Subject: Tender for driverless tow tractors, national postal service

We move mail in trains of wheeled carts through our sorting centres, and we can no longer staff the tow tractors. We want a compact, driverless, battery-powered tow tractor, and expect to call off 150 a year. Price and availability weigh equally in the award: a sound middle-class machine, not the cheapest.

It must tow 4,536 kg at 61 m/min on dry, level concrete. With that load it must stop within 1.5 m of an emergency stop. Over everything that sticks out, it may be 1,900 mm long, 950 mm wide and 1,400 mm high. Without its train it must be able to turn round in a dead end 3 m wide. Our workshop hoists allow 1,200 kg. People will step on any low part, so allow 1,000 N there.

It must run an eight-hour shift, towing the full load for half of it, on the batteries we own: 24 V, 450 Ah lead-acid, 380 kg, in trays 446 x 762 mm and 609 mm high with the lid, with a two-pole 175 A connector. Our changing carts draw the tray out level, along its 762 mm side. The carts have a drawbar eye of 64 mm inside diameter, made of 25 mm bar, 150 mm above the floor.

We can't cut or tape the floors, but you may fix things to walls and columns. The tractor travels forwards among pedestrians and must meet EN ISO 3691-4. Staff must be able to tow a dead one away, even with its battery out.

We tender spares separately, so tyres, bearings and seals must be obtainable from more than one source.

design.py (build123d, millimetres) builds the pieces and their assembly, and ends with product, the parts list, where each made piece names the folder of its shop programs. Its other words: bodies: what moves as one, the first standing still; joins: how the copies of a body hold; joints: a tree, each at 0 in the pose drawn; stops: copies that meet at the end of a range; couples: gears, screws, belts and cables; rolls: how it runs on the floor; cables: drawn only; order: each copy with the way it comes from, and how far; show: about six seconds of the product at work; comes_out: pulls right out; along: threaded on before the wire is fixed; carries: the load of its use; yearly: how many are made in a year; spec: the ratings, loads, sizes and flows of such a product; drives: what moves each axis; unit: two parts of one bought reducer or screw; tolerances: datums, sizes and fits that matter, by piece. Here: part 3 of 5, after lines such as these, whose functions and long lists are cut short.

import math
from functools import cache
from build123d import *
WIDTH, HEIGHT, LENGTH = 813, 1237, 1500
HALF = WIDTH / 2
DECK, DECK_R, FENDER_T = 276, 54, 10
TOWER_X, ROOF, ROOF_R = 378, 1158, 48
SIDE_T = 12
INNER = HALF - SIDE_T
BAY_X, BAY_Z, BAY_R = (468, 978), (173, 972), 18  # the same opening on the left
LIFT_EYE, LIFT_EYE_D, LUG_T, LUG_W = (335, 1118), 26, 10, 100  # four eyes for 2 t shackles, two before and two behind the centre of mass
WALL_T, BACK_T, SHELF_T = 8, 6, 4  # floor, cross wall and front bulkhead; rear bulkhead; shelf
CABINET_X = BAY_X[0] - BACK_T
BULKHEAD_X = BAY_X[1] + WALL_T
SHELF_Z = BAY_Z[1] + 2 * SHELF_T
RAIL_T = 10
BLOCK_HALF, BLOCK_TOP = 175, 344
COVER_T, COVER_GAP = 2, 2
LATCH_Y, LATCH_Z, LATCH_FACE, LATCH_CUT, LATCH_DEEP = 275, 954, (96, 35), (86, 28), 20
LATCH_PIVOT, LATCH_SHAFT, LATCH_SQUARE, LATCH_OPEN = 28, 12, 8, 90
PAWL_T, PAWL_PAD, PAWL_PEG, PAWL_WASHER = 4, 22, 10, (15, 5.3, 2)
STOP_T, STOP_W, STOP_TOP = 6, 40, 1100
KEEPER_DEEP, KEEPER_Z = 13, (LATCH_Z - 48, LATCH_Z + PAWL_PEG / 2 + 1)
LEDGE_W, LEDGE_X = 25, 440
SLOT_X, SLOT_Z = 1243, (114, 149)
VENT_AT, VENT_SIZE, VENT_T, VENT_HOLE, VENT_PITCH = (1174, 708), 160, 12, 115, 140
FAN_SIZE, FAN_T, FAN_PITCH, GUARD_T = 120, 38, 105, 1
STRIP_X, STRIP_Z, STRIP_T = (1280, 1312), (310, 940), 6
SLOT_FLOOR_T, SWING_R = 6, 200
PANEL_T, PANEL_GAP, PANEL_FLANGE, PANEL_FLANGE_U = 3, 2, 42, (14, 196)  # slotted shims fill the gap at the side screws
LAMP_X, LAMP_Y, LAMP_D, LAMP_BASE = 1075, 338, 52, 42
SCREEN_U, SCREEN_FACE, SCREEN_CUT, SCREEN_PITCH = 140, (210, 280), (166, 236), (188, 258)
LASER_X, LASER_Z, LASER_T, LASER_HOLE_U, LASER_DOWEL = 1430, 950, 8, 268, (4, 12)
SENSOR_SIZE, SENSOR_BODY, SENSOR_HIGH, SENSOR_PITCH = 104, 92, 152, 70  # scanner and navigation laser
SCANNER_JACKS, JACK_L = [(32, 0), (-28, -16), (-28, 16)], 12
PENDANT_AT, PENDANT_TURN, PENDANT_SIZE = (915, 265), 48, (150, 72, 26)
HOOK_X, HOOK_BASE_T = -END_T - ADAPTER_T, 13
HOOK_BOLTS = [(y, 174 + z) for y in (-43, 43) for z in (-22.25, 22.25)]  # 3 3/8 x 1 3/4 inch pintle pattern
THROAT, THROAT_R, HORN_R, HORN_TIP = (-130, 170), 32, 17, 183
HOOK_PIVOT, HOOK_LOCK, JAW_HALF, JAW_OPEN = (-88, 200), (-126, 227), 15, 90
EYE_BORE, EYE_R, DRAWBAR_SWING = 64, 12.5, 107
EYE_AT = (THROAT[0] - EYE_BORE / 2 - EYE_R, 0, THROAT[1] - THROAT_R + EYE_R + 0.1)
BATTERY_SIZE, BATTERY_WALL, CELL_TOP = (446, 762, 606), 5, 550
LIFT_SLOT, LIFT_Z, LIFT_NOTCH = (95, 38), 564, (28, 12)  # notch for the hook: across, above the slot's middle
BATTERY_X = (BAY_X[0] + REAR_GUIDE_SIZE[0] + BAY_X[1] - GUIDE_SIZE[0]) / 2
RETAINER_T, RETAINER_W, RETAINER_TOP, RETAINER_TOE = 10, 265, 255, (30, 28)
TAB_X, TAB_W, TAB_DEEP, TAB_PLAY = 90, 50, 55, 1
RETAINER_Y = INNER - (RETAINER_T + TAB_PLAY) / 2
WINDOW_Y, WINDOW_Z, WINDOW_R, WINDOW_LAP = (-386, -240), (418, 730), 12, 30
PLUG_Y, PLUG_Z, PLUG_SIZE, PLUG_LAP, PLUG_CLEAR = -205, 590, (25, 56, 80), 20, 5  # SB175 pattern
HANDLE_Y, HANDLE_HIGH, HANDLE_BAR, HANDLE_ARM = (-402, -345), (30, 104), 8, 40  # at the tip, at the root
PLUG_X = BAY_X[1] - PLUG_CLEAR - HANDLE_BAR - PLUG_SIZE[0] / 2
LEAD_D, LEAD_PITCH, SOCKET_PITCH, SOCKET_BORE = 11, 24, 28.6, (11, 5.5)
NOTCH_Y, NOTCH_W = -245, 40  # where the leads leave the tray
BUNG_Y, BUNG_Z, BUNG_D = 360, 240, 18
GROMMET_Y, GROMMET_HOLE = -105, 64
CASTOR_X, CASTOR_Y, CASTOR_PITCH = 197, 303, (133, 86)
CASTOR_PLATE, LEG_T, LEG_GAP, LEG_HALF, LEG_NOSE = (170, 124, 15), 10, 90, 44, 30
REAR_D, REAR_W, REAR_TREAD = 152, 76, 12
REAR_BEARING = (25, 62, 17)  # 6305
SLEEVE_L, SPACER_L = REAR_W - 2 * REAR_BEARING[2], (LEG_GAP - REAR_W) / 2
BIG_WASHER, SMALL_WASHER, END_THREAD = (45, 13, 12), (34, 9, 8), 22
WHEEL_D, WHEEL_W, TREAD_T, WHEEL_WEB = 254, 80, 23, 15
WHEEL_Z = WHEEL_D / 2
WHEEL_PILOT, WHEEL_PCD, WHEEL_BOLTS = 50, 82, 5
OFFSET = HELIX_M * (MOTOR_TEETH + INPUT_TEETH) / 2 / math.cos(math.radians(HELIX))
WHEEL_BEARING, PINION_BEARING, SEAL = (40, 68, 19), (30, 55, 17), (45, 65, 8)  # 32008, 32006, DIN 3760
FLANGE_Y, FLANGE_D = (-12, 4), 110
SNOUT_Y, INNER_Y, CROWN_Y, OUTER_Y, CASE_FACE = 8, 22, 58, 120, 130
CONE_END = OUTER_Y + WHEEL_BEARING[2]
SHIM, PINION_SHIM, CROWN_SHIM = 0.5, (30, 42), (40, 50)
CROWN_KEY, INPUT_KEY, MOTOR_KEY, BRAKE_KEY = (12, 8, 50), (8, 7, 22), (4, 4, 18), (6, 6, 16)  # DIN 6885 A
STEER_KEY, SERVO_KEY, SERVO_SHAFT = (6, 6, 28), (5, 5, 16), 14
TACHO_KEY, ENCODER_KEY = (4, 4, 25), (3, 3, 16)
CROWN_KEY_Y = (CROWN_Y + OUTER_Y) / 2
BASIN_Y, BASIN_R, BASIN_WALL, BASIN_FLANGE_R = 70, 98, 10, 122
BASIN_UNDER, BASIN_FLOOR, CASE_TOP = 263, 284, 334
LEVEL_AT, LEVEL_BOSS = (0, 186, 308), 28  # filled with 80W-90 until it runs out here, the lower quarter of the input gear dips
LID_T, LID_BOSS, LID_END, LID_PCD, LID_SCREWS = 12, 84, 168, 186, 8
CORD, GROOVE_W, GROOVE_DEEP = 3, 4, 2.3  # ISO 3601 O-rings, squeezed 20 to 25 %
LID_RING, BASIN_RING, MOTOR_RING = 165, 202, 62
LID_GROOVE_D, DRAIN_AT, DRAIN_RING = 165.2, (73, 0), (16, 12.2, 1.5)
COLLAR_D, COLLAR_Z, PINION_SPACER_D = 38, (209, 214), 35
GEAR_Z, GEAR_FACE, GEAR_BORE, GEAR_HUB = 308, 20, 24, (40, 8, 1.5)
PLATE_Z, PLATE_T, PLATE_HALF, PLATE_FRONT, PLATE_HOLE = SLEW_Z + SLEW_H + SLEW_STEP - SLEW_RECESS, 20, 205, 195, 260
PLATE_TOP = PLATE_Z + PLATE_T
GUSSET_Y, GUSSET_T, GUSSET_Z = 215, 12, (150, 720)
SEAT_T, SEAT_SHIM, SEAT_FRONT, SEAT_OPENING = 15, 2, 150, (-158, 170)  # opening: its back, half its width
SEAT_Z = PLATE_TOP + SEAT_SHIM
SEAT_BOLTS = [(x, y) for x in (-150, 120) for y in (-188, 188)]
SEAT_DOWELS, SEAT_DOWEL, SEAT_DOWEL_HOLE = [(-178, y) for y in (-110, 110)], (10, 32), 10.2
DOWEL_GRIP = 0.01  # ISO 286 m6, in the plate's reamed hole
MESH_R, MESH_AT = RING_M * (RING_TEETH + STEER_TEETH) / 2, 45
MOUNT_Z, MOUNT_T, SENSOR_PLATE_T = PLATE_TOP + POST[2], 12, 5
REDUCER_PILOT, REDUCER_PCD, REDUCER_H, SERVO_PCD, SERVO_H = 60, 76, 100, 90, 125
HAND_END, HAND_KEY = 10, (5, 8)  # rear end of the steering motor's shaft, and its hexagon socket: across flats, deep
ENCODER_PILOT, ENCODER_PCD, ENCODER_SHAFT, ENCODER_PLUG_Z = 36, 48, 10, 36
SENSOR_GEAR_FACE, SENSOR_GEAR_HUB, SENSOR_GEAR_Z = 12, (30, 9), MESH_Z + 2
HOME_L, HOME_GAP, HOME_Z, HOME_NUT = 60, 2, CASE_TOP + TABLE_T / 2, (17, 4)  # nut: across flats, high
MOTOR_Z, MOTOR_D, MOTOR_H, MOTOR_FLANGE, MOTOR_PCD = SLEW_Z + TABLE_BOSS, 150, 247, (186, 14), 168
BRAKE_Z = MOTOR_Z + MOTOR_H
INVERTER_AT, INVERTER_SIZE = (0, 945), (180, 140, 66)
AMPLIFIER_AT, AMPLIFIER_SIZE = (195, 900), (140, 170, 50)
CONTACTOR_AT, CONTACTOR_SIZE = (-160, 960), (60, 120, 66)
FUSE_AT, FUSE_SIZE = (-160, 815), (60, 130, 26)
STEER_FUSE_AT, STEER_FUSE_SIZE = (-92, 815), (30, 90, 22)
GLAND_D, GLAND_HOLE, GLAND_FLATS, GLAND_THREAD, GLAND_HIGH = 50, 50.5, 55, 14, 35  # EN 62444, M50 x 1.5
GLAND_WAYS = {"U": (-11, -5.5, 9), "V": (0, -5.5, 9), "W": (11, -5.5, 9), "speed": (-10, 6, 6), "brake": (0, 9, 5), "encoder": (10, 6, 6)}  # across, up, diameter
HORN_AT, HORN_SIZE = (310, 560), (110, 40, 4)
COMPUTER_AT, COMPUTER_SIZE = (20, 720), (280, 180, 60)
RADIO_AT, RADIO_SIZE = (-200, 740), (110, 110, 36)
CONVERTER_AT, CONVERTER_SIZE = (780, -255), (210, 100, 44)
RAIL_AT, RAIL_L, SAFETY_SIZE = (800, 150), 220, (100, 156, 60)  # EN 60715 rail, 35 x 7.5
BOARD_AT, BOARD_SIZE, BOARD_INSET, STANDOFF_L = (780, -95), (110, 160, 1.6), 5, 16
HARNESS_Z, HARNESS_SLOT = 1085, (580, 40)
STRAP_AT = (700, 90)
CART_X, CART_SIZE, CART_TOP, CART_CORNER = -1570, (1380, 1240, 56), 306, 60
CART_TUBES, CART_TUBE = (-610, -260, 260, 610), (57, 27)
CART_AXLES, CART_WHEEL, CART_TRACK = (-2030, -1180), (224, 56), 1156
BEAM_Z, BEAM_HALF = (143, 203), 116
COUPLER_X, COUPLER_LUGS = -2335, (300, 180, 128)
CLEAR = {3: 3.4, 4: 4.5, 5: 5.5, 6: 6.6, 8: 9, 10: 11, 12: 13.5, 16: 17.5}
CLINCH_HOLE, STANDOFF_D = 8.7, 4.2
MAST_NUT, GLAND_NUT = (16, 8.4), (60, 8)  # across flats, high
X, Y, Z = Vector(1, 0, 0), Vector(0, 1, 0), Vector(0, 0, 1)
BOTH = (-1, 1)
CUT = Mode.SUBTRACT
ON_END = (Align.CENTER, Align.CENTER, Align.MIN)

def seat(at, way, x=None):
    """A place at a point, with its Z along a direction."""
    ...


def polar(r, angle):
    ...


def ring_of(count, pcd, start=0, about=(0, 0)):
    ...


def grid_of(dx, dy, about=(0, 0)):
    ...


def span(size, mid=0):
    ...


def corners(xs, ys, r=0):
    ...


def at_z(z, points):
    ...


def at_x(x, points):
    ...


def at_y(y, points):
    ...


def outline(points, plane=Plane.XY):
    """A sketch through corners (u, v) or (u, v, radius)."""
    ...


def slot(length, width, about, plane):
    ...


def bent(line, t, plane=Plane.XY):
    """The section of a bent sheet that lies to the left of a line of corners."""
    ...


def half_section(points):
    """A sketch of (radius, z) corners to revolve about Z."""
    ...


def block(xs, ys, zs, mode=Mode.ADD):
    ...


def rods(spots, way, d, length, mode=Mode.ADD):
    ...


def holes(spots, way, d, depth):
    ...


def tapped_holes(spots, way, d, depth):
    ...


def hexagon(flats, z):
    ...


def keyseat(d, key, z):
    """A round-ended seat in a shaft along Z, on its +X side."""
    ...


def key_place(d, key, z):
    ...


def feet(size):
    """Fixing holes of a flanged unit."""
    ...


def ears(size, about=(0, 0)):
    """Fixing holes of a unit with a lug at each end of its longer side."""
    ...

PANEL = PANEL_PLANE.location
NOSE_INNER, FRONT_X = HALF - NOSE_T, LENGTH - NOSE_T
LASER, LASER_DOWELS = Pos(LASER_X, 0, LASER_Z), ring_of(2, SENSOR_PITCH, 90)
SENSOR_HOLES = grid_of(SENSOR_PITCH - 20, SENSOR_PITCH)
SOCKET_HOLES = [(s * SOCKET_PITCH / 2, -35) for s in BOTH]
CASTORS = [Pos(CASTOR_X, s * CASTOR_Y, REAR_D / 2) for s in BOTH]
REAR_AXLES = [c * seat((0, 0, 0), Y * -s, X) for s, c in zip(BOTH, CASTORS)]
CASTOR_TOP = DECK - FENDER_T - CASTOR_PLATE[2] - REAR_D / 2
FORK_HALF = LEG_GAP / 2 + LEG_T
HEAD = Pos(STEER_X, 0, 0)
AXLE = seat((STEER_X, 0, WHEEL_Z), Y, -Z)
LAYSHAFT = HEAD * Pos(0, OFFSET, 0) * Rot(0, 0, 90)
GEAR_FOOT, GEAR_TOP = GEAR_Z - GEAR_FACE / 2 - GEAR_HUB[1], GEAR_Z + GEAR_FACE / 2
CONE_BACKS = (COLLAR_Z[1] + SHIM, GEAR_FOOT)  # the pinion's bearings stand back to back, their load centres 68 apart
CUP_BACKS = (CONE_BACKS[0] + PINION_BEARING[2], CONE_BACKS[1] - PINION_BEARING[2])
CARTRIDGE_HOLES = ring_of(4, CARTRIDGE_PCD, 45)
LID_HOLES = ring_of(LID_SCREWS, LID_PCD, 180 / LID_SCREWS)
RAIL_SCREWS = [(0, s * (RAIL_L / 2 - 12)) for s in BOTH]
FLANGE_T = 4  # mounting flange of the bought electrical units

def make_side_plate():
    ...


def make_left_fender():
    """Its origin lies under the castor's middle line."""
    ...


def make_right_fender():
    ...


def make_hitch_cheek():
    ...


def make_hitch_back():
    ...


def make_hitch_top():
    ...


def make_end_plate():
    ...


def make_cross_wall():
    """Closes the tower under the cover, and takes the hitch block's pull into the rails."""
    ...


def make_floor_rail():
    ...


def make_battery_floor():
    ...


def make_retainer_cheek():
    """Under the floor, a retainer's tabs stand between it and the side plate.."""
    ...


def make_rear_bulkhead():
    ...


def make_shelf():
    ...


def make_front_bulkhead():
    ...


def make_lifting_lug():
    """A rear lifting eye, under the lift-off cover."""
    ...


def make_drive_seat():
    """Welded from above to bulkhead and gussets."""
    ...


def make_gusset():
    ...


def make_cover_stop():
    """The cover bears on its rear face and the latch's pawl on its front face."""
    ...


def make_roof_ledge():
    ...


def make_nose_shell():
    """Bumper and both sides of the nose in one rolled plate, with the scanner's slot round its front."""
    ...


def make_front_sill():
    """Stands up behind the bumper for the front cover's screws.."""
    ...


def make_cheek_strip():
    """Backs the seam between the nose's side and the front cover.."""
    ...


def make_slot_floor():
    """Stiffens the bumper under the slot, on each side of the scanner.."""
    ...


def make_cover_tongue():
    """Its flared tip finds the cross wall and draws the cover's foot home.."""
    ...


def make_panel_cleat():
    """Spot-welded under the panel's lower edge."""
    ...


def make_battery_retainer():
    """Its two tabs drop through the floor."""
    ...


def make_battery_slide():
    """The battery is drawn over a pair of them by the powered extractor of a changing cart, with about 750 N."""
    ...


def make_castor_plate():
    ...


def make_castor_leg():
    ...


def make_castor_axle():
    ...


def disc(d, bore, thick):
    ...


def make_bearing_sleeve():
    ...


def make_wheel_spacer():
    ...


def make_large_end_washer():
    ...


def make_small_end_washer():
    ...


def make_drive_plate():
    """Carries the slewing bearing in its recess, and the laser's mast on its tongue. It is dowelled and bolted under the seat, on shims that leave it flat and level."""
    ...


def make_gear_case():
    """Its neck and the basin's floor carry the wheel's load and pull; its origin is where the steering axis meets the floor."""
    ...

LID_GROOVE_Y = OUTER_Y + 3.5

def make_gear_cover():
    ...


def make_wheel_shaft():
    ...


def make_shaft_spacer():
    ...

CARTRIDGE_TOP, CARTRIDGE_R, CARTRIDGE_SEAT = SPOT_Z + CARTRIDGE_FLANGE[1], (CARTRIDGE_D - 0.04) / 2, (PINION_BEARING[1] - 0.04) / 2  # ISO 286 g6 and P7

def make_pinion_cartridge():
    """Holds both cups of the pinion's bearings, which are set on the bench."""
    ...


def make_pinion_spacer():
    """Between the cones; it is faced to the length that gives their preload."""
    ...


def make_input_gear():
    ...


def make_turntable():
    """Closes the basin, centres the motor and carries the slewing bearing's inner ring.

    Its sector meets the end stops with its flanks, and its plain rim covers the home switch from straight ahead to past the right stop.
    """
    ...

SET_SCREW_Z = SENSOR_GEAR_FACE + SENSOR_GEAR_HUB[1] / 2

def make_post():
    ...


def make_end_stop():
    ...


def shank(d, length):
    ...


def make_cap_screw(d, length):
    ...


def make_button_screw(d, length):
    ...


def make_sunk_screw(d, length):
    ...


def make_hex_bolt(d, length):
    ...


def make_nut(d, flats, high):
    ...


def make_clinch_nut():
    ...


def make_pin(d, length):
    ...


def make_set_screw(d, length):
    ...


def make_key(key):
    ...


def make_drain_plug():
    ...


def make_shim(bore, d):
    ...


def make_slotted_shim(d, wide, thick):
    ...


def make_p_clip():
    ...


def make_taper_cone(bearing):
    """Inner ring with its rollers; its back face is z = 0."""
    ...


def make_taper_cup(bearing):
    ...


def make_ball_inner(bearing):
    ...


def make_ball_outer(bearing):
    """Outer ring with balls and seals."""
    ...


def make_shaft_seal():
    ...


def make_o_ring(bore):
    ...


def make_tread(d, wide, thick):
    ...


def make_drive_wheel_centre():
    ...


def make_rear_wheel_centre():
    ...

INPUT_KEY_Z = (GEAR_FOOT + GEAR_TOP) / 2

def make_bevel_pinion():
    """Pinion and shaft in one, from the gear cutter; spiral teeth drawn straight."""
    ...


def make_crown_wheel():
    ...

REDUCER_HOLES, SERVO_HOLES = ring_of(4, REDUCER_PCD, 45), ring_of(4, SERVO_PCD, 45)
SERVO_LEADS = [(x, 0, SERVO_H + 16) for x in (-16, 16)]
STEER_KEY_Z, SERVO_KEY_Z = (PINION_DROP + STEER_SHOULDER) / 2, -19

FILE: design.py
def make_steering_stator():
    with BuildPart() as p:
        extrude(outline(corners(span(80), span(80), 6)), 10)
        revolve(half_section([(0, -3), (34.98, -3), (34.98, 0), (38, 0), (38, SERVO_H - 26), (35, SERVO_H - 26), (35, SERVO_H, 4), (0, SERVO_H)]), Axis.Z)
        revolve(half_section([(0, -3), (7.05, -3), (7.05, 16), (21, 16), (21, 88), (7.05, 88), (7.05, 100), (HAND_END / 2 + 0.05, 100), (HAND_END / 2 + 0.05, SERVO_H), (0, SERVO_H)]), Axis.Z, mode=CUT)
        rods(SERVO_LEADS, -Z, 18, 16)
        holes(at_z(0, SERVO_HOLES), Z, CLEAR[5], 10)
    return p.part


def make_steering_rotor():
    """A hex driver in its upper end steers a dead truck by hand."""
    with BuildPart() as p:
        revolve(half_section([(0, -30), (7, -30), (7, 16.1), (20.5, 16.1), (20.5, 87.9), (7, 87.9), (7, 99), (HAND_END / 2, 99), (HAND_END / 2, SERVO_H), (0, SERVO_H)]), Axis.Z)
        extrude(hexagon(HAND_KEY[0], SERVO_H), -HAND_KEY[1], mode=CUT)
        keyseat(SERVO_SHAFT, SERVO_KEY, SERVO_KEY_Z)
    return p.part


ENCODER_LEAD, ENCODER_DROP = (*polar(43, -MESH_AT), ENCODER_PLUG_Z), SENSOR_GEAR_Z - MOUNT_Z - SENSOR_PLATE_T
ENCODER_KEY_Z = ENCODER_DROP + (SENSOR_GEAR_FACE + SENSOR_GEAR_HUB[1]) / 2


def make_steering_encoder():
    """Its plug points away from the head, toward the right gusset."""
    with BuildPart() as p:
        revolve(half_section([(5.05, -10), (ENCODER_PILOT / 2, -10), (ENCODER_PILOT / 2, 0), (29, 0), (29, 50, 3), (0, 50), (0, 26), (20, 26), (20, 20), (5.05, 20)]), Axis.Z)
        rods([ENCODER_LEAD], -Vector(*polar(1, -MESH_AT)), 14, 16)
        tapped_holes(at_z(0, ring_of(3, ENCODER_PCD)), Z, 4, 9)
    return p.part


def make_steering_encoder_shaft():
    with BuildPart() as p:
        revolve(half_section([(0, ENCODER_DROP), (ENCODER_SHAFT / 2, ENCODER_DROP), (ENCODER_SHAFT / 2, 20.1), (19, 20.1), (19, 25.9), (0, 25.9)]), Axis.Z)
        keyseat(ENCODER_SHAFT, ENCODER_KEY, ENCODER_KEY_Z)
        block((-ENCODER_SHAFT, 1 - ENCODER_SHAFT / 2), span(10), span(6, ENCODER_DROP + SET_SCREW_Z), CUT)
    return p.part


def make_home_switch():
    with BuildPart() as p:
        rods([(0, 0, 0)], Z, 12, HOME_L)
    return p.part


# ================================================================ bought: hitch
def make_pintle_hook():
    (cx, cz), bow = THROAT, THROAT_R + HORN_R
    face = HOOK_X - HOOK_BASE_T
    with BuildPart() as p:
        with BuildSketch(Plane.XY.offset(cz)):
            with Locations((cx - bow, 0)):
                Circle(HORN_R)
        revolve(axis=Axis((cx, 0, cz), -Y), revolution_arc=180)
        rods([(cx - bow, 0, cz)], Z, 2 * HORN_R, HORN_TIP - cz)
        extrude(outline(corners(span(114), span(76, HOOK_BOLTS[0][1] + 22.25), 12), Plane.YZ.offset(face)), HOOK_BASE_T)
        extrude(outline([(face, cz - 32), (face - 35, cz - 40, 20), (cx + THROAT_R + 2, cz - 14, 10), (cx + THROAT_R + 2, cz + 12), (HOOK_LOCK[0] + 14, HOOK_LOCK[1] - 13), (HOOK_LOCK[0] - 12, HOOK_LOCK[1] - 11, 8),
                         (HOOK_LOCK[0] - 12, HOOK_LOCK[1] + 12, 8), (HOOK_LOCK[0] + 24, HOOK_LOCK[1] + 12, 20), (face, cz + 38)], Plane.XZ), JAW_HALF + 9, both=True)
        block((cx - 20, face - 4), span(2 * JAW_HALF + 0.4), (HORN_TIP, 260), CUT)
        rods([(HOOK_PIVOT[0], -JAW_HALF - 9, HOOK_PIVOT[1])], Y, 12, 2 * JAW_HALF + 18)
        for s in BOTH:
            rods([(HOOK_PIVOT[0], s * (JAW_HALF + 9), HOOK_PIVOT[1])], Y * s, 20, 5)
        holes(at_y(-40, [HOOK_LOCK]), Y, 8.2, 80)
        holes(at_x(face, HOOK_BOLTS), X, CLEAR[12], HOOK_BASE_T)
    return p.part


def make_hook_jaw():
    (cx, cz), (px, pz) = THROAT, HOOK_PIVOT
    rear = cx - THROAT_R - 2 * HORN_R
    with BuildPart() as p:
        extrude(outline([(px + 13, pz - 13, 10), (px + 13, pz + 16, 12), (px - 26, 247, 20), (rear + 1, 247, 24), (rear + 1, HORN_TIP + 0.1), (cx - THROAT_R + 2, HORN_TIP + 0.1),
                         (cx - 18, cz + 38, 16), (cx + 22, cz + 38, 16), (px - 12, pz - 13, 6)], Plane.XZ), JAW_HALF, both=True)
        holes(at_y(-JAW_HALF, [HOOK_PIVOT]), Y, 12.2, 2 * JAW_HALF)
        holes(at_y(-JAW_HALF, [HOOK_LOCK]), Y, 8.2, 2 * JAW_HALF)
    return p.part


LOCK_L = 2 * JAW_HALF + 28


def make_lock_pin():
    with BuildPart() as p:
        rods([(0, 0, 0)], Z, 15, 8)
        shank(8, LOCK_L)
    return p.part


# ================================================================ bought: battery
CELLS = (3, 4)
CELL = ((BATTERY_SIZE[0] - 2 * BATTERY_WALL) / CELLS[0], (BATTERY_SIZE[1] - 2 * BATTERY_WALL) / CELLS[1])
CELL_MIDS = [((1 - i) * CELL[0], (j - 1.5) * CELL[1]) for j in range(CELLS[1]) for i in range(CELLS[0])]
LEAD_OUT, POLE_D, POLE_FUSE, FUSE_TAB, POLE_BOLT = 564, 20, (35, 22, 22), (10, 3), (10, 16)  # tab: above the cells, thick
BATTERY_POLES = [(150, NOTCH_Y, LEAD_OUT), (20, NOTCH_Y, LEAD_OUT + LEAD_PITCH)]  # plus, minus
PLUS_TOP = (*BATTERY_POLES[0][:2], CELL_TOP + FUSE_TAB[0])


def make_battery_tray():
    long, wide, high = BATTERY_SIZE
    with BuildPart() as p:
        extrude(outline(corners(span(long), span(wide), 6)), high)
        block(span(long - 2 * BATTERY_WALL), span(wide - 2 * BATTERY_WALL), (BATTERY_WALL, high), CUT)
        extrude(slot(*LIFT_SLOT, (0, LIFT_Z), Plane.XZ), wide, both=True, mode=CUT)
        holes([(0, -wide / 2, LIFT_Z + LIFT_NOTCH[1])], Y, LIFT_NOTCH[0], wide)
        block((long / 2 - BATTERY_WALL, long), span(NOTCH_W, NOTCH_Y), (CELL_TOP, high), CUT)
        for s in BOTH:  # ends of the lid's hinge pin
            rods([(long / 2 - 14, s * wide / 2, high - 14)], Y * s, 14, 2)
    return p.part


def make_battery_cells():
    """Twelve cells with their vent caps and links, and the cleat that grips both leads in the tray's notch."""
    face = BATTERY_SIZE[0] / 2
    with BuildPart() as p:
        block(span(CELLS[0] * CELL[0]), span(CELLS[1] * CELL[1]), (BATTERY_WALL, CELL_TOP))
        for s in BOTH:  # guards behind the lifting eyes
            block(span(120), (s * (CELLS[1] * CELL[1] / 2 - 12), s * (CELLS[1] * CELL[1] / 2 - 8)), (CELL_TOP, CELL_TOP + 45))
        rods(at_z(CELL_TOP, CELL_MIDS), Z, 36, 16)
        for k, (x, y) in enumerate(CELL_MIDS):
            if k % CELLS[0]:
                block((x + 35, x + CELL[0] - 35), span(24, y + 45), (CELL_TOP, CELL_TOP + 12))
        rods([PLUS_TOP], -Z, POLE_D, FUSE_TAB[0])
        tapped_holes([PLUS_TOP], -Z, *POLE_BOLT)
        rods([Vector(BATTERY_POLES[1]) + Z * 8], -Z, POLE_D, BATTERY_POLES[1][2] + 8 - CELL_TOP)
        block((face - 15, face), span(NOTCH_W, NOTCH_Y), (CELL_TOP, BATTERY_SIZE[2] - 9))
        holes([(face, y, z) for x, y, z in BATTERY_POLES], -X, LEAD_D, 15)
    return p.part


def make_pole_fuse():
    """Its tab lies under the bolt of the plus pole.."""
    (long, wide, high), (lift, t) = POLE_FUSE, FUSE_TAB
    with BuildPart() as p:
        block((0, long), span(wide), (0, high))
        block((-POLE_D, 0), span(POLE_D), (lift, lift + t))
        holes([(-POLE_D / 2, 0, lift)], Z, CLEAR[POLE_BOLT[0]], t)
    return p.part


def make_battery_lid():
    with BuildPart() as p:
        extrude(outline(corners(span(BATTERY_SIZE[0]), span(BATTERY_SIZE[1]), 6)), 3)
        for by, mode in ((0.5, Mode.ADD), (2.5, CUT)):  # its rim lies inside the tray
            block(*(span(v - 2 * (BATTERY_WALL + by)) for v in BATTERY_SIZE[:2]), (-8, 0), mode)
    return p.part


def make_battery_socket():
    """It stands on a foot, within the front guide's thickness."""
    t, wide, long = PLUG_SIZE
    with BuildPart() as p:
        block(span(t), span(wide), (PLUG_LAP - long, 0))
        block(span(t - 7.95), span(wide - 8), (0, PLUG_LAP))
        block((t / 2, BAY_X[1] - PLUG_X), span(wide - 8), span(30, SOCKET_HOLES[0][1]))
        for d, depth in ((CLEAR[6], 60), SOCKET_BORE):
            holes(at_x(-t / 2, SOCKET_HOLES), X, d, depth)
    return p.part


def make_battery_plug():
    """Its loop handle stands in the bay's opening, in line with the contacts; a straight pull of 20 parts them."""
    (t, wide, long), (tip, root) = PLUG_SIZE, (PLUG_Y - y for y in HANDLE_Y)
    side = [(HANDLE_HIGH[0] / 2, tip), (HANDLE_HIGH[1] / 2, root)]
    with BuildPart() as p:
        block(span(t), span(wide), (0, long))
        block(span(t - 8), span(wide - 8), (0, PLUG_LAP), CUT)
        block((t / 2, t / 2 + HANDLE_BAR), span(HANDLE_ARM), (PLUG_LAP, root))
        with BuildSketch(Plane.YZ.offset(t / 2)):
            Polygon(*[(-y, z) for y, z in side], *side[::-1], align=None)
            offset(amount=-HANDLE_BAR, mode=CUT)
            fillet(vertices().group_by(Axis.Y)[-1], HANDLE_BAR)
        extrude(amount=HANDLE_BAR)
    return p.part

# ================================================================ bought: electrical units
def flanged_box(size, screw, fixing=feet):
    """A housing on a flange with its fixing holes."""
    margin = [34 * (fixing is feet and size[0] >= size[1] or fixing is ears and size[0] > size[1]), 0]
    margin[1] = 34 - margin[0]
    extrude(outline(corners(span(size[0]), span(size[1]), 4)), FLANGE_T)
    extrude(outline(corners(span(size[0] - margin[0] - 2), span(size[1] - margin[1] - 2), 5)), size[2])
    holes(at_z(0, fixing(size)), Z, CLEAR[screw], FLANGE_T)


def terminals(ports, foot, d):
    for x, y, z in ports:
        rods([(x, y, foot)], Z, d, z - foot)


INVERTER_STUDS = {"U": (-36, -45, 82), "V": (0, -45, 82), "W": (36, -45, 82), "minus": (-55, -10, 82), "plus": (-55, 35, 82)}
INVERTER_PLUGS = {"encoder": (5, 40, 84), "bus in": (27, 40, 84), "bus out": (49, 40, 84), "key": (-17, 40, 84), "key out": (38, 20, 84), "sto": (16, 20, 84)}
AMPLIFIER_STUDS = {"minus": (-50, 10, 66), "plus": (-50, 45, 66)}
AMPLIFIER_PLUGS = {"bus in": (0, 45, 66), "bus out": (50, 55, 66), "motor": (-30, -45, 66), "resolver": (0, -45, 66), "home": (36, -45, 66), "key": (-25, 25, 66), "key out": (22, 30, 66), "sto": (-3, 15, 66)}
CONTACTOR_STUDS = {"in": (0, -25, 82), "out": (0, 20, 82)}
CONTACTOR_PLUGS = {"coil": (-20, 35, 76), "mirror": (20, 35, 76)}
FUSE_STUDS = {"in": (0, -32, 46), "out": (0, 32, 46), "logic": (-21, 0, 46)}
STEER_FUSE_STUDS = {"in": (0, 16, 34), "out": (0, -16, 34)}
CONVERTER_STUDS = {"plus": (65, -12, 54), "minus": (65, 12, 54), "out": (-65, 25, 54)}
SAFETY_PLUGS = {name: (30, -63 + 14 * k, SAFETY_SIZE[2] + 8) for k, name in enumerate(("brake", "speed", "coil", "right stop", "angle", "reset", "start", "scanner", "left stop"))}
SAFETY_PLUGS |= {name: (-30, y, SAFETY_SIZE[2] + 8) for name, y in (("supply", -60), ("bus", -20), ("pendant", 0), ("mirror", 14), ("traction sto", 28), ("steering sto", 42), ("drives", 63))}
COMPUTER_PLUGS = {name: (COMPUTER_AT[0] - y, COMPUTER_SIZE[1] / 2 + 12, 32) for name, y in (("radio", -90), ("supply", -73), ("pendant", 0), ("laser", 16), ("screen", 32), ("bus", 48), ("safety", 110))}
RADIO_PLUGS = {name: (RADIO_AT[0] - y, RADIO_SIZE[1] / 2 + 12, 20) for name, y in (("antenna", -195), ("network", -175), ("supply", -220))}


def make_traction_inverter():
    with BuildPart() as p:
        flanged_box(INVERTER_SIZE, 6)
        terminals(INVERTER_STUDS.values(), INVERTER_SIZE[2], 18)
        block(span(90, 16), span(44, 31), (INVERTER_SIZE[2], 84))
    return p.part


def make_steering_amplifier():
    with BuildPart() as p:
        flanged_box(AMPLIFIER_SIZE, 6)
        terminals([*AMPLIFIER_STUDS.values(), *AMPLIFIER_PLUGS.values()], AMPLIFIER_SIZE[2], 16)
    return p.part


def make_contactor():
    with BuildPart() as p:
        flanged_box(CONTACTOR_SIZE, 6, ears)
        terminals(CONTACTOR_STUDS.values(), CONTACTOR_SIZE[2], 18)
        terminals(CONTACTOR_PLUGS.values(), CONTACTOR_SIZE[2], 8)
    return p.part


def make_fuse_block():
    with BuildPart() as p:
        flanged_box(FUSE_SIZE, 6, ears)
        terminals(FUSE_STUDS.values(), FUSE_SIZE[2], 14)
        block(span(20), span(52), (FUSE_SIZE[2], FUSE_SIZE[2] + 10))
    return p.part


def make_steering_fuse():
    with BuildPart() as p:
        flanged_box(STEER_FUSE_SIZE, 6, ears)
        terminals(STEER_FUSE_STUDS.values(), STEER_FUSE_SIZE[2], 10)
        block(span(12), span(24), (STEER_FUSE_SIZE[2], STEER_FUSE_SIZE[2] + 5))
    return p.part


def make_converter():
    with BuildPart() as p:
        flanged_box(CONVERTER_SIZE, 4)
        terminals(CONVERTER_STUDS.values(), CONVERTER_SIZE[2], 12)
        for y in range(-40, 41, 10):
            block(span(90), span(5, y), (CONVERTER_SIZE[2] - 8, CONVERTER_SIZE[2]), CUT)
    return p.part


def make_computer():
    with BuildPart() as p:
        flanged_box(COMPUTER_SIZE, 5)
        for x in range(-108, 109, 12):
            block(span(6, x), span(COMPUTER_SIZE[1]), (COMPUTER_SIZE[2] - 12, COMPUTER_SIZE[2]), CUT)
        rods(COMPUTER_PLUGS.values(), -Y, 13, 14)
    return p.part


def make_radio():
    with BuildPart() as p:
        flanged_box(RADIO_SIZE, 5)
        rods(RADIO_PLUGS.values(), -Y, 13, 14)
    return p.part


RAIL_SECTION = [(-17.5, 6.5), (-13.5, 6.5), (-13.5, 0), (13.5, 0), (13.5, 6.5), (17.5, 6.5), (17.5, 7.5), (12.5, 7.5), (12.5, 1), (-12.5, 1), (-12.5, 7.5), (-17.5, 7.5)]


def make_top_hat_rail():
    with BuildPart() as p:
        extrude(outline(RAIL_SECTION, Plane.XZ), RAIL_L / 2, both=True)
        holes(at_z(0, RAIL_SCREWS), Z, CLEAR[4], 1)
    return p.part


def make_safety_controller():
    long, wide, high = SAFETY_SIZE
    with BuildPart() as p:
        block(span(long), span(wide), (3, high))
        block(span(35.2), span(wide), (6.5, 7.5), CUT)
        block(span(33.8), span(wide), (3, 7.5), CUT)  # its lips catch under the rail
        for x in (-30, 30):
            block(span(16, x), span(wide - 8), (high, high + 8))
        for y in (-39, 0, 39):
            block(span(40), span(1, y), (high - 1, high), CUT)
    return p.part


HORN_LEAD = (0, 25, 52)


def make_horn():
    with BuildPart() as p:
        extrude(outline(corners(span(HORN_SIZE[0]), span(HORN_SIZE[1]), 10)), HORN_SIZE[2])
        revolve(half_section([(0, 0), (38, 0), (38, 44, 8), (12, 44), (10, 38), (0, 38)]), Axis.Z)
        terminals([HORN_LEAD], 40, 10)
        holes(at_z(0, ears(HORN_SIZE)), Z, CLEAR[5], HORN_SIZE[2])
    return p.part


FAN_LEAD = (30, FAN_SIZE / 2, FAN_T / 2)


def make_cooling_fan():
    with BuildPart() as p:
        extrude(outline(corners(span(FAN_SIZE), span(FAN_SIZE), 6)), FAN_T)
        holes([(0, 0, 0)], Z, VENT_HOLE - 1, FAN_T)
        rods([(0, 0, 2)], Z, 48, FAN_T - 2)
        block(span(FAN_SIZE - 2), span(5), (FAN_T - 3, FAN_T))
        with Locations(*[Pos(0, 0, 17) * Rot(0, 0, k * 360 / 7) * Pos(37, 0, 0) * Rot(40, 0, 0) for k in range(7)]):
            Box(33, 26, 2)
        holes(at_z(0, grid_of(FAN_PITCH, FAN_PITCH)), Z, CLEAR[4], FAN_T)
    return p.part


def make_finger_guard():
    with BuildPart() as p:
        with BuildSketch():
            RectangleRounded(FAN_SIZE, FAN_SIZE, 6)
            for r in range(VENT_HOLE // 2, 10, -7):
                Circle(r, mode=CUT)
                Circle(r - 5.5)
            Rectangle(FAN_SIZE, 3)
            Rectangle(3, FAN_SIZE)
        extrude(amount=GUARD_T)
        holes(at_z(0, grid_of(FAN_PITCH, FAN_PITCH)), Z, CLEAR[4], GUARD_T)
    return p.part


LOUVRES, VENT_SEAT = 13, 5


def make_vent_grille():
    opening = VENT_PITCH - 10
    with BuildPart() as p:
        extrude(outline(corners(span(VENT_SIZE), span(VENT_SIZE), 5)), VENT_T)
        block(span(VENT_SIZE - 10), span(opening), (3, VENT_T), CUT)
        holes([(0, 0, 0)], Z, VENT_HOLE, 3)
        for k in range(LOUVRES):
            y = (k + 0.5) * opening / LOUVRES - opening / 2
            extrude(outline([(y + 1, 3), (y + 4, 3), (y - 1, VENT_T), (y - 4, VENT_T)], Plane.YZ), VENT_SIZE / 2 - 2, both=True)
        holes(at_z(0, grid_of(VENT_PITCH, VENT_PITCH)), Z, CLEAR[4], VENT_T)
        holes(at_z(VENT_SEAT, grid_of(VENT_PITCH, VENT_PITCH)), Z, 8.4, VENT_T)
    return p.part


SENSOR_LEAD = (-SENSOR_SIZE / 2 - 10, 0, 50)
SCANNER_LEAD = (0, -SENSOR_SIZE / 2 - 10, 40)


def sensor_housing(lead, way):
    half = SENSOR_SIZE / 2
    with BuildPart() as p:
        extrude(outline([(-half, -half, 6), (half, -half, 30), (half, half, 30), (-half, half, 6)]), SENSOR_BODY)
        rods([lead], way, 16, 11)
        block((half - 1, half), span(36), (45, 70), CUT)
        tapped_holes(at_z(0, SENSOR_HOLES), Z, 5, 11)
    return p.part


def make_scanner_housing():
    return sensor_housing(SCANNER_LEAD, Y)


def make_laser_housing():
    with BuildPart() as p:
        add(sensor_housing(SENSOR_LEAD, X))
        holes(at_z(0, LASER_DOWELS), Z, LASER_DOWEL[0] + 0.02, 6)
    return p.part


def make_optics_hood():
    high = SENSOR_HIGH - SENSOR_BODY
    with BuildPart() as p:
        revolve(half_section([(0, 0), (42, 0), (42, 6), (38, 6), (46, high - 12), (48, high - 12), (48, high, 5), (0, high)]), Axis.Z)
    return p.part


SCREEN_DEEP, BEZEL_T, GLASS = 42, 10, (160, 214)
SCREEN_LEADS = [(-55, y, -SCREEN_DEEP - 10) for y in (-84, 32)]


def make_touchscreen():
    with BuildPart() as p:
        extrude(outline(corners(*map(span, SCREEN_FACE), 10)), BEZEL_T)
        extrude(outline(corners(*(span(v - 2) for v in SCREEN_CUT), 6)), -SCREEN_DEEP)
        block(*map(span, GLASS), (BEZEL_T - 3, BEZEL_T), CUT)
        rods(SCREEN_LEADS, Z, 14, 10)
        holes(at_z(0, grid_of(*SCREEN_PITCH)), Z, 4, BEZEL_T - 2)
    return p.part


def make_screen_glass():
    with BuildPart() as p:
        Box(*GLASS, 2, align=ON_END)
    return p.part


BARREL_D, BARREL_L = 22, 30


def panel_device(head):
    """A head of (radius, z) corners on a barrel with an M22 thread."""
    with BuildPart() as p:
        revolve(half_section([(0, -BARREL_L), (BARREL_D / 2 - 1, -BARREL_L), (BARREL_D / 2, 1 - BARREL_L), (BARREL_D / 2, 0), *head, (0, head[-1][1])]), Axis.Z)
    return p.part


def make_lamp_base():
    return panel_device([(LAMP_D / 2, 0), (LAMP_D / 2, LAMP_BASE)])


def make_lamp_lens():
    high = HEIGHT - ROOF - LAMP_BASE
    with BuildPart() as p:
        revolve(half_section([(LAMP_D / 2 - 3, 0), (LAMP_D / 2, 0), (LAMP_D / 2, high, 5), (0, high), (0, high - 3), (LAMP_D / 2 - 3, high - 3, 2)]), Axis.Z)
    return p.part


def make_stop_collar():
    return panel_device([(30, 0), (30, 2), (15, 2), (15, 14)])


def make_stop_mushroom():
    with BuildPart() as p:
        revolve(half_section([(0, 0), (11, 0), (11, 8), (20, 10), (20, 22, 8), (0, 22)]), Axis.Z)
    return p.part


def make_push_button():
    return panel_device([(15, 0), (15, 8, 2), (11, 8), (11, 11, 1)])


def make_key_switch():
    with BuildPart() as p:
        add(panel_device([(15, 0), (15, 10, 2), (9, 10), (9, 16)]))
        extrude(outline(corners(span(22), (16, 40), 5), Plane.XZ), 1.2, both=True)
    return p.part


def make_antenna():
    return panel_device([(32, 0), (28, 26, 10)])


def make_panel_gland():
    with BuildPart() as p:
        add(panel_device([(13, 0), (13, 12, 4)]))
        holes([(0, 0, -BARREL_L)], Z, 15, 2 * BARREL_L)
    return p.part


SOCKET_LEAD = (0, 15, 13)


def make_pendant_socket():
    return panel_device([(15, 0), (15, 22, 4)])


def make_pendant():
    long, wide, high = PENDANT_SIZE
    with BuildPart() as p:
        extrude(outline(corners(span(long), span(wide), 16)), high - 3)
        fillet(p.edges().group_by(Axis.Z)[-1], 6)
        rods(at_z(high - 3, [(x, y) for x in (-50, -22, 6) for y in (-15, 15)]), Z, 16, 2)
        rods([(42, 0, high - 3)], Z, 30, 3)
    return p.part


LATCH_SCREW_X, LATCH_BACK = -12, -LATCH_DEEP - 3
PAWL_Z = LATCH_BACK - 1 - PAWL_T
PAWL_REACH = INNER - STOP_W + KEEPER_DEEP - 1 - PAWL_PEG / 2 - LATCH_Y - LATCH_PIVOT


def make_cover_latch():
    with BuildPart() as p:
        extrude(outline(corners(*map(span, LATCH_FACE), 3)), 3)
        block(*(span(v - 0.6) for v in LATCH_CUT), (-LATCH_DEEP, 0))
        holes([(-33, 0, 2)], Z, 16, 2)
        rods([(-33, 0, 2)], Z, 11, 2)
        holes([(LATCH_PIVOT, 0, 3)], -Z, LATCH_SHAFT + 0.1, LATCH_DEEP + 3)
        holes([(LATCH_PIVOT, 0, -8)], -Z, LATCH_SHAFT + 4.2, 4.1)
        tapped_holes([(LATCH_SCREW_X, 0, -LATCH_DEEP)], Z, 5, 12)
    return p.part


def make_latch_lever():
    """Lever and shaft. The lever is lifted, then turned a quarter; folded flat it draws the pawl tight and can't turn. Its fold is left off."""
    with BuildPart() as p:
        extrude(outline(corners((-20 - LATCH_PIVOT, 42 - LATCH_PIVOT), span(22), 3), Plane.XY.offset(3.05)), 1.5)
        rods([(0, 0, 3.05)], -Z, LATCH_SHAFT, 3.05 - PAWL_Z - PAWL_T)
        rods([(0, 0, -8.05)], -Z, LATCH_SHAFT + 4, 4)
        block(span(LATCH_SQUARE), span(LATCH_SQUARE), (PAWL_Z + 0.5, PAWL_Z + PAWL_T))
        tapped_holes([(0, 0, PAWL_Z + 0.5)], Z, 5, 13)
    return p.part


def make_latch_bracket():
    """Clamps the latch in the cover.."""
    with BuildPart() as p:
        block(span(40, LATCH_SCREW_X), span(LATCH_CUT[1] + 10), (LATCH_BACK, -COVER_T))
        block(span(40, LATCH_SCREW_X), span(LATCH_CUT[1] + 2), (-LATCH_DEEP, 0), CUT)
        holes([(LATCH_SCREW_X, 0, LATCH_BACK)], Z, CLEAR[5], 3)
    return p.part


def make_latch_pawl():
    """Its pad presses on the cover stop, and its peg stands in the stop's notch.."""
    with BuildPart() as p:
        extrude(slot(PAWL_REACH + PAWL_PAD, PAWL_PAD, (PAWL_REACH / 2, 0), Plane.XY.offset(PAWL_Z)), PAWL_T)
        rods([(PAWL_REACH, 0, PAWL_Z)], Z, PAWL_PAD, -PAWL_Z - COVER_T - STOP_T)
        rods([(PAWL_REACH, 0, PAWL_Z)], Z, PAWL_PEG, -PAWL_Z - COVER_T - 1)
        block(span(LATCH_SQUARE + 0.1), span(LATCH_SQUARE + 0.1), (PAWL_Z, PAWL_Z + PAWL_T), CUT)
    return p.part


def make_lead_gland():
    """Its insert grips six leads."""
    with BuildPart() as p:
        extrude(hexagon(GLAND_FLATS, 0), 7)
        revolve(half_section([(0, -GLAND_THREAD), (GLAND_D / 2, -GLAND_THREAD), (GLAND_D / 2, GLAND_HIGH, 5), (0, GLAND_HIGH)]), Axis.Z)
        extrude(hexagon(GLAND_FLATS, 12), 14)
        for x, y, d in GLAND_WAYS.values():
            holes([(x, y, -GLAND_THREAD)], Z, d, GLAND_THREAD + GLAND_HIGH)
    return p.part


def make_lead_grommet():
    r = GROMMET_HOLE / 2
    with BuildPart() as p:
        revolve(half_section([(r - 3, -2, 1), (r + 3, -2, 1), (r + 3, 0), (r, 0), (r, WALL_T), (r + 3, WALL_T), (r + 3, WALL_T + 2, 1), (r - 3, WALL_T + 2, 1)]), Axis.Z)
    return p.part


TRIM_LAYERS, TRIM_T = ((-2, 3, 2), (0, 0, WALL_T), (WALL_T, 3, 2)), 3  # from, over the edge, thick


def make_edge_trim():
    long, wide = HARNESS_SLOT
    with BuildPart() as p:
        for z, lap, thick in TRIM_LAYERS:
            extrude(slot(long + 2 * lap, wide + 2 * lap, (0, 0), Plane.XY.offset(z)), thick)
        extrude(slot(long - 2 * TRIM_T, wide - 2 * TRIM_T, (0, 0), Plane.XY), 2 * WALL_T, both=True, mode=CUT)
    return p.part


def make_window_trim():
    rim = lambda by, x: outline(corners(*((a - by, b + by) for a, b in (WINDOW_Y, WINDOW_Z)), WINDOW_R + by), Plane.YZ.offset(x))
    with BuildPart() as p:
        for x, lap, thick in TRIM_LAYERS:
            extrude(rim(lap, x), thick)
        extrude(rim(-TRIM_T, 0), 2 * WALL_T, both=True, mode=CUT)
    return p.part


def make_bung():
    with BuildPart() as p:
        revolve(half_section([(0, -2), (BUNG_D / 2 + 3, -2, 1), (BUNG_D / 2 + 3, 0), (BUNG_D / 2, 0), (BUNG_D / 2, WALL_T), (BUNG_D / 2 + 1, WALL_T), (BUNG_D / 2 - 1, WALL_T + 3), (0, WALL_T + 3)]), Axis.Z)
    return p.part


def make_earthing_strap():
    with BuildPart() as p:
        extrude(outline(corners(span(25), (-STRAP_AT[1], 15), 4), Plane.XZ), 3, dir=Y)
        holes([(0, 0, 0)], Y, CLEAR[6], 3)
    return p.part


# ================================================================ the cart, another maker's product
def make_cart_deck():
    long, wide, high = CART_SIZE
    c, under, tail = CART_CORNER, CART_TOP - high, COUPLER_X - CART_X
    rim = [(sx * (long / 2 - a), sy * (wide / 2 - c + a)) for sx, sy, pair in ((1, 1, (0, c)), (-1, 1, (c, 0)), (-1, -1, (0, c)), (1, -1, (c, 0))) for a in pair]
    with BuildPart() as p:
        extrude(outline(rim, Plane.XY.offset(under)), high)
        extrude(outline([(x - math.copysign(5, x), y - math.copysign(5, y)) for x, y in rim], Plane.XY.offset(under)), high - 4, mode=CUT)
        for x in CART_TUBES:
            block(span(CART_TUBE[0], x), span(wide), (under - CART_TUBE[1], under))
            block(span(CART_TUBE[0] - 10, x), span(wide), (under - CART_TUBE[1] + 5, under - 5), CUT)
        for x in CART_AXLES:  # fifth wheels
            rods([(x - CART_X, 0, BEAM_Z[1])], Z, 300, CART_TOP - 2 - BEAM_Z[1])
            holes([(x - CART_X, 0, BEAM_Z[1])], Z, 284, CART_TOP - 4 - BEAM_Z[1])
        block((-long / 2 - 8, 2 - long / 2), span(220), (COUPLER_LUGS[-1] - 6, CART_TOP - 2))
        for z in COUPLER_LUGS:
            extrude(outline([(-long / 2, -45), (-long / 2, 45), (tail - 38, 34, 30), (tail - 38, -34, 30)], Plane.XY.offset(z)), 6, both=True)
        holes([(tail, 0, 100)], Z, 25, 220)
        for y in (-150, 10):  # drawbar rests
            block((long / 2 - 2, long / 2 + 45), span(10, y), (CART_TOP - 30, CART_TOP + 6))
    return p.part


def make_cart_bogie():
    half, (low, top), axle = CART_SIZE[1] / 2, BEAM_Z, CART_WHEEL[0] / 2
    with BuildPart() as p:
        for s in BOTH:
            extrude(outline([(s * x, z) for x, z in ((BEAM_HALF - 6, low), (BEAM_HALF + 22, low), (BEAM_HALF + 22, low + 6), (BEAM_HALF, low + 6), (BEAM_HALF, top - 6),
                                                     (BEAM_HALF + 22, top - 6), (BEAM_HALF + 22, top), (BEAM_HALF - 6, top))], Plane.XZ), half, both=True)
            for y in (s * (half - 3), s * (CART_TRACK - half + 3)):
                extrude(outline([(-BEAM_HALF + 3, top), (-BEAM_HALF + 3, low), (-28, axle - 42), (28, axle - 42), (BEAM_HALF - 3, low), (BEAM_HALF - 3, top)], Plane.XZ.offset(-y)), 3, both=True)
            rods([(0, s * (CART_TRACK - half), axle)], Y * s, 19, 2 * half - CART_TRACK)
            extrude(seat((0, s * half, axle), Y * s, X) * hexagon(29, 0), 14)  # axle nut
            rods([(0, s * half, axle)], Y * s, 19, 20)
        block(span(2 * BEAM_HALF), span(2 * (CART_TRACK - half)), (top - 5, top))
    return p.part


def make_cart_drawbar():
    """Its origin is the middle of the eye."""
    root = CART_AXLES[1] + BEAM_HALF + 22 - EYE_AT[0]
    with BuildPart() as p:
        Torus(EYE_BORE / 2 + EYE_R, EYE_R)
        block((root, -EYE_BORE / 2 - EYE_R), span(50), span(28))
    return p.part


def make_cart_wheel():
    r, half = CART_WHEEL[0] / 2 - 18, CART_WHEEL[1] / 2
    side = [(9.55, half + 7.8), (26, half + 7.8), (30, 8, 4), (r - 12, 8, 4), (r - 8, half), (r, half)]
    with BuildPart() as p:
        revolve(half_section(side + [(q[0], -q[1], *q[2:]) for q in side[::-1]]), Axis.Z)
    return p.part


def make_cart_coupler_pin():
    top, middle, foot = COUPLER_LUGS
    with BuildPart() as p:
        rods([(0, 0, foot - 26)], Z, 25, top - foot + 60)
        rods([(0, 0, top + 6)], Z, 46, 4)
        extrude(hexagon(36, top + 10), 16)
        extrude(bent([(0, top + 26), (-62, top + 26, 16), (-62, middle + 24)], 8, Plane.YZ), 4, both=True)  # pull handle
        for z in range(middle + 12, top - 14, 12):  # spring
            rods([(0, 0, z)], Z, 38, 6)
    return p.part


# ================================================================ assembly
def on(place, points, z, way=Z):
    """Screw seats at points of a placed piece."""
    return [place * seat((x, y, z), way) for x, y in points]


def along(points, way):
    return [seat(q, way) for q in points]


if __name__ == "__main__":
    cap, button, sunk, bolt = make_cap_screw, make_button_screw, make_sunk_screw, make_hex_bolt
    side_plate, cheek, floor_rail, gusset = make_side_plate(), make_hitch_cheek(), make_floor_rail(), make_gusset()
    cover_stop, ledge, slot_floor, strip, tongue = make_cover_stop(), make_roof_ledge(), make_slot_floor(), make_cheek_strip(), make_cover_tongue()
    slide, retainer, retainer_cheek, lifting_lug = make_battery_slide(), make_battery_retainer(), make_retainer_cheek(), make_lifting_lug()
    castor_plate, leg, axle, sleeve, spacer = make_castor_plate(), make_castor_leg(), make_castor_axle(), make_bearing_sleeve(), make_wheel_spacer()
    rear_centre, rear_tread, ball_inner, ball_outer = make_rear_wheel_centre(), make_tread(REAR_D, REAR_W, REAR_TREAD), make_ball_inner(REAR_BEARING), make_ball_outer(REAR_BEARING)
    large_washer, small_washer, post, end_stop = make_large_end_washer(), make_small_end_washer(), make_post(), make_end_stop()
    wheel_cone, wheel_cup, pinion_cone, pinion_cup = (make(size) for size in (WHEEL_BEARING, PINION_BEARING) for make in (make_taper_cone, make_taper_cup))
    clinch, panel_nut, dowel, crown_shim, p_clip = make_clinch_nut(), make_nut(BARREL_D, 27, 6), make_pin(8, 24), make_shim(*CROWN_SHIM), make_p_clip()
    lamp_base, lamp_lens, collar, mushroom, push_button = make_lamp_base(), make_lamp_lens(), make_stop_collar(), make_stop_mushroom(), make_push_button()
    grille, hood, bung, cleat, slotted_shim = make_vent_grille(), make_optics_hood(), make_bung(), make_panel_cleat(), make_slotted_shim(6, 24, PANEL_GAP)
    latch, lever, latch_bracket, pawl, pawl_washer = make_cover_latch(), make_latch_lever(), make_latch_bracket(), make_latch_pawl(), disc(*PAWL_WASHER)
    standoff, oil_plug, sealing_ring, gland, gland_nut = disc(STANDOFF_D, 3, STANDOFF_L), make_drain_plug(), disc(*DRAIN_RING), make_lead_gland(), make_nut(GLAND_D, *GLAND_NUT)
    mast_nut, laser_dowel, jack_screw = make_nut(10, *MAST_NUT), make_pin(*LASER_DOWEL), make_set_screw(5, JACK_L)
    seat_shim, seat_dowel, home_nut, key_switch = make_slotted_shim(12, 32, SEAT_SHIM), make_pin(SEAT_DOWEL[0] + DOWEL_GRIP, SEAT_DOWEL[1]), make_nut(12, *HOME_NUT), make_key_switch()
    bogie, cart_wheel, cart_tyre = make_cart_bogie(), make_cart_wheel(), make_tread(*CART_WHEEL, 18)

    rear_bearings = [a * Pos(0, 0, z) for a in REAR_AXLES for z in (SLEEVE_L / 2, -REAR_W / 2)]
    wheel_bearings = [AXLE * seat((0, 0, INNER_Y + WHEEL_BEARING[2]), -Z), AXLE * Pos(0, 0, OUTER_Y)]
    pinion_bearings = [LAYSHAFT * seat((0, 0, z), Z * -s) for s, z in zip(BOTH, CONE_BACKS)]
    pinion_shaft, crown = LAYSHAFT * Pos(0, 0, WHEEL_Z), AXLE * Pos(0, 0, OFFSET)
    motor, brake, level = HEAD * Pos(0, 0, MOTOR_Z), HEAD * Pos(0, 0, BRAKE_Z), HEAD * seat(LEVEL_AT, Y)
    on_panel = lambda at, w=0: PANEL * Pos(*at, w)

    assembly = Compound(children=[
        Pos(0, 0, BAY_Z[0]) * make_battery_floor(),  # Battery floor-1
        *[Pos(0, s * (BLOCK_HALF - RAIL_T / 2), 0) * floor_rail for s in BOTH],  # Floor rail
        Pos(TOWER_X, 0, 0) * make_cross_wall(),  # Cross wall-1
        Pos(CABINET_X, 0, 0) * make_rear_bulkhead(),  # Rear bulkhead-1
        Pos(BAY_X[1], 0, 0) * make_front_bulkhead(),  # Front bulkhead-1
        Pos(0, 0, SHELF_Z) * make_shelf(),  # Shelf-1
        *[Pos(0, s * (BLOCK_HALF - RAIL_T / 2), 0) * cheek for s in BOTH],  # Hitch cheek
        Pos(0, 0, 0) * make_hitch_back(),  # Hitch back-1
        Pos(0, 0, BLOCK_TOP) * make_hitch_top(),  # Hitch top-1
        Pos(0, 0, 0) * make_end_plate(),  # End plate-1
        Pos(0, -CASTOR_Y, 0) * make_right_fender(),  # Right fender-1
        Pos(0, CASTOR_Y, 0) * make_left_fender(),  # Left fender-1
        *[Pos(0, s * (HALF - SIDE_T / 2), 0) * side_plate for s in BOTH],  # Side plate
        *[Pos(BATTERY_X, s * (RETAINER_Y - RETAINER_T - TAB_PLAY / 2), BAY_Z[0] - WALL_T) * retainer_cheek for s in BOTH],  # Retainer cheek
        *[seat((CABINET_X + LUG_T / 2, s * INNER, SHELF_Z), Z, X * s) * lifting_lug for s in BOTH],  # Lifting lug
        HEAD * Pos(0, 0, SEAT_Z) * make_drive_seat(),  # Drive seat-1
        *[Pos(BULKHEAD_X, s * (GUSSET_Y + GUSSET_T / 2), 0) * gusset for s in BOTH],  # Gusset
        *[seat((TOWER_X + COVER_T + STOP_T / 2, s * (INNER - STOP_W / 2), 0), Z, X * s) * cover_stop for s in BOTH],  # Cover stop
        *[Pos(LEDGE_X, s * (INNER - LEDGE_W / 2), ROOF - COVER_T) * ledge for s in BOTH],  # Roof ledge
        Pos(0, 0, 0) * make_nose_shell(),  # Nose shell-1
        *[Pos(0, 0, SLOT_Z[0] - SLOT_FLOOR_T / 2 - 6) * Rot(turn, 0, 0) * slot_floor for turn in (0, 180)],  # Slot floor
        Pos(FRONT_X, 0, 0) * make_front_sill(),  # Front sill-1
        *[Pos(0, s * (NOSE_INNER - STRIP_T / 2), 0) * strip for s in BOTH],  # Cheek strip

        *[c * Pos(0, 0, CASTOR_TOP) * castor_plate for c in CASTORS],  # Castor plate
        *[c * Pos(0, s * (FORK_HALF - LEG_T / 2), 0) * leg for c in CASTORS for s in BOTH],  # Castor leg
        *[a * rear_centre for a in REAR_AXLES],  # Rear wheel centre
        *[a * rear_tread for a in REAR_AXLES],  # Rear wheel tread
        *[b * ball_inner for b in rear_bearings],  # Rear bearing inner
        *[b * ball_outer for b in rear_bearings],  # Rear bearing outer
        *[a * Pos(0, 0, -SLEEVE_L / 2) * sleeve for a in REAR_AXLES],  # Bearing sleeve
        *[a * Pos(0, 0, z) * spacer for a in REAR_AXLES for z in (REAR_W / 2, -LEG_GAP / 2)],  # Wheel spacer
        *[a * Pos(0, 0, FORK_HALF) * axle for a in REAR_AXLES],  # Castor axle
        *[a * seat((0, 0, -FORK_HALF), -Z) * large_washer for a in REAR_AXLES],  # Large end washer
        *[a * seat((0, 0, -FORK_HALF - BIG_WASHER[2]), -Z) * bolt(12, 30) for a in REAR_AXLES],  # End bolt
        *[q * sunk(10, 25) for c in CASTORS for q in on(c, grid_of(*CASTOR_PITCH), DECK - REAR_D / 2)],  # Castor screw

        HEAD * Pos(0, 0, PLATE_Z) * make_drive_plate(),  # Drive plate-1
        *[q * seat_dowel for q in on(HEAD, SEAT_DOWELS, SEAT_Z + SEAT_T - 1, -Z)],  # Seat dowel
        *[HEAD * seat((x, y, PLATE_TOP), Z, X * -y) * seat_shim for x, y in SEAT_BOLTS],  # Seat shim
        *[q * cap(12, 35) for q in on(HEAD, SEAT_BOLTS, SEAT_Z + SEAT_T)],  # Seat screw
        HEAD * make_gear_case(),  # Gear case-1
        AXLE * make_gear_cover(),  # Gear cover-1
        AXLE * Pos(0, 0, LID_GROOVE_Y + GROOVE_W / 2) * make_o_ring(LID_RING),  # Cover O-ring-1
        *[q * cap(8, 25) for q in on(AXLE, LID_HOLES, CASE_FACE + LID_T)],  # Cover screw
        *[q * sealing_ring for q in (AXLE * Pos(*DRAIN_AT, CASE_FACE + LID_T), level)],  # Sealing ring
        AXLE * Pos(*DRAIN_AT, CASE_FACE + LID_T + DRAIN_RING[2]) * oil_plug,  # Drain plug-1
        level * Pos(0, 0, DRAIN_RING[2]) * oil_plug,  # Level plug-1
        AXLE * Pos(0, 0, SNOUT_Y) * make_shaft_seal(),  # Shaft seal-1
        *[b * wheel_cone for b in wheel_bearings],  # Wheel bearing cone
        *[b * wheel_cup for b in wheel_bearings],  # Wheel bearing cup
        AXLE * make_wheel_shaft(),  # Wheel shaft-1
        AXLE * Pos(0, 0, INNER_Y + WHEEL_BEARING[2]) * make_shaft_spacer(),  # Shaft spacer-1
        *[AXLE * Pos(0, 0, y - SHIM) * crown_shim for y in (CROWN_Y, OUTER_Y)],  # Crown shim
        AXLE * key_place(WHEEL_BEARING[0], CROWN_KEY, CROWN_KEY_Y) * make_key(CROWN_KEY),  # Crown key-1
        crown * make_crown_wheel(),  # Crown wheel-1
        AXLE * Pos(0, 0, CONE_END) * large_washer,  # Large end washer
        AXLE * Pos(0, 0, CONE_END + BIG_WASHER[2]) * bolt(12, 30),  # End bolt
        AXLE * make_drive_wheel_centre(),  # Drive wheel centre-1
        AXLE * make_tread(WHEEL_D, WHEEL_W, TREAD_T),  # Drive wheel tread-1
        *[q * bolt(12, 30) for q in on(AXLE, ring_of(WHEEL_BOLTS, WHEEL_PCD), FLANGE_Y[0] - WHEEL_WEB, -Z)],  # Wheel bolt
        pinion_shaft * make_bevel_pinion(),  # Bevel pinion-1
        *[b * pinion_cone for b in pinion_bearings],  # Pinion bearing cone
        *[b * pinion_cup for b in pinion_bearings],  # Pinion bearing cup
        LAYSHAFT * Pos(0, 0, COLLAR_Z[1]) * make_shim(*PINION_SHIM),  # Pinion shim-1

        LAYSHAFT * Pos(0, 0, CUP_BACKS[0]) * make_pinion_spacer(),  # Pinion spacer-1
        LAYSHAFT * make_pinion_cartridge(),  # Pinion cartridge-1
        *[q * cap(6, 20) for q in on(LAYSHAFT, CARTRIDGE_HOLES, CARTRIDGE_TOP)],  # Cartridge screw
        LAYSHAFT * key_place(GEAR_BORE, INPUT_KEY, INPUT_KEY_Z) * make_key(INPUT_KEY),  # Input key-1
        LAYSHAFT * Pos(0, 0, GEAR_Z) * make_input_gear(),  # Input gear-1
        LAYSHAFT * Pos(0, 0, GEAR_TOP) * small_washer,  # Small end washer
        LAYSHAFT * Pos(0, 0, GEAR_TOP + SMALL_WASHER[2]) * bolt(8, 20),  # Gear bolt
        HEAD * Pos(0, BASIN_Y, CASE_TOP - GROOVE_DEEP / 2) * make_o_ring(BASIN_RING),  # Basin O-ring-1
        HEAD * Pos(0, 0, CASE_TOP) * make_turntable(),  # Turntable-1
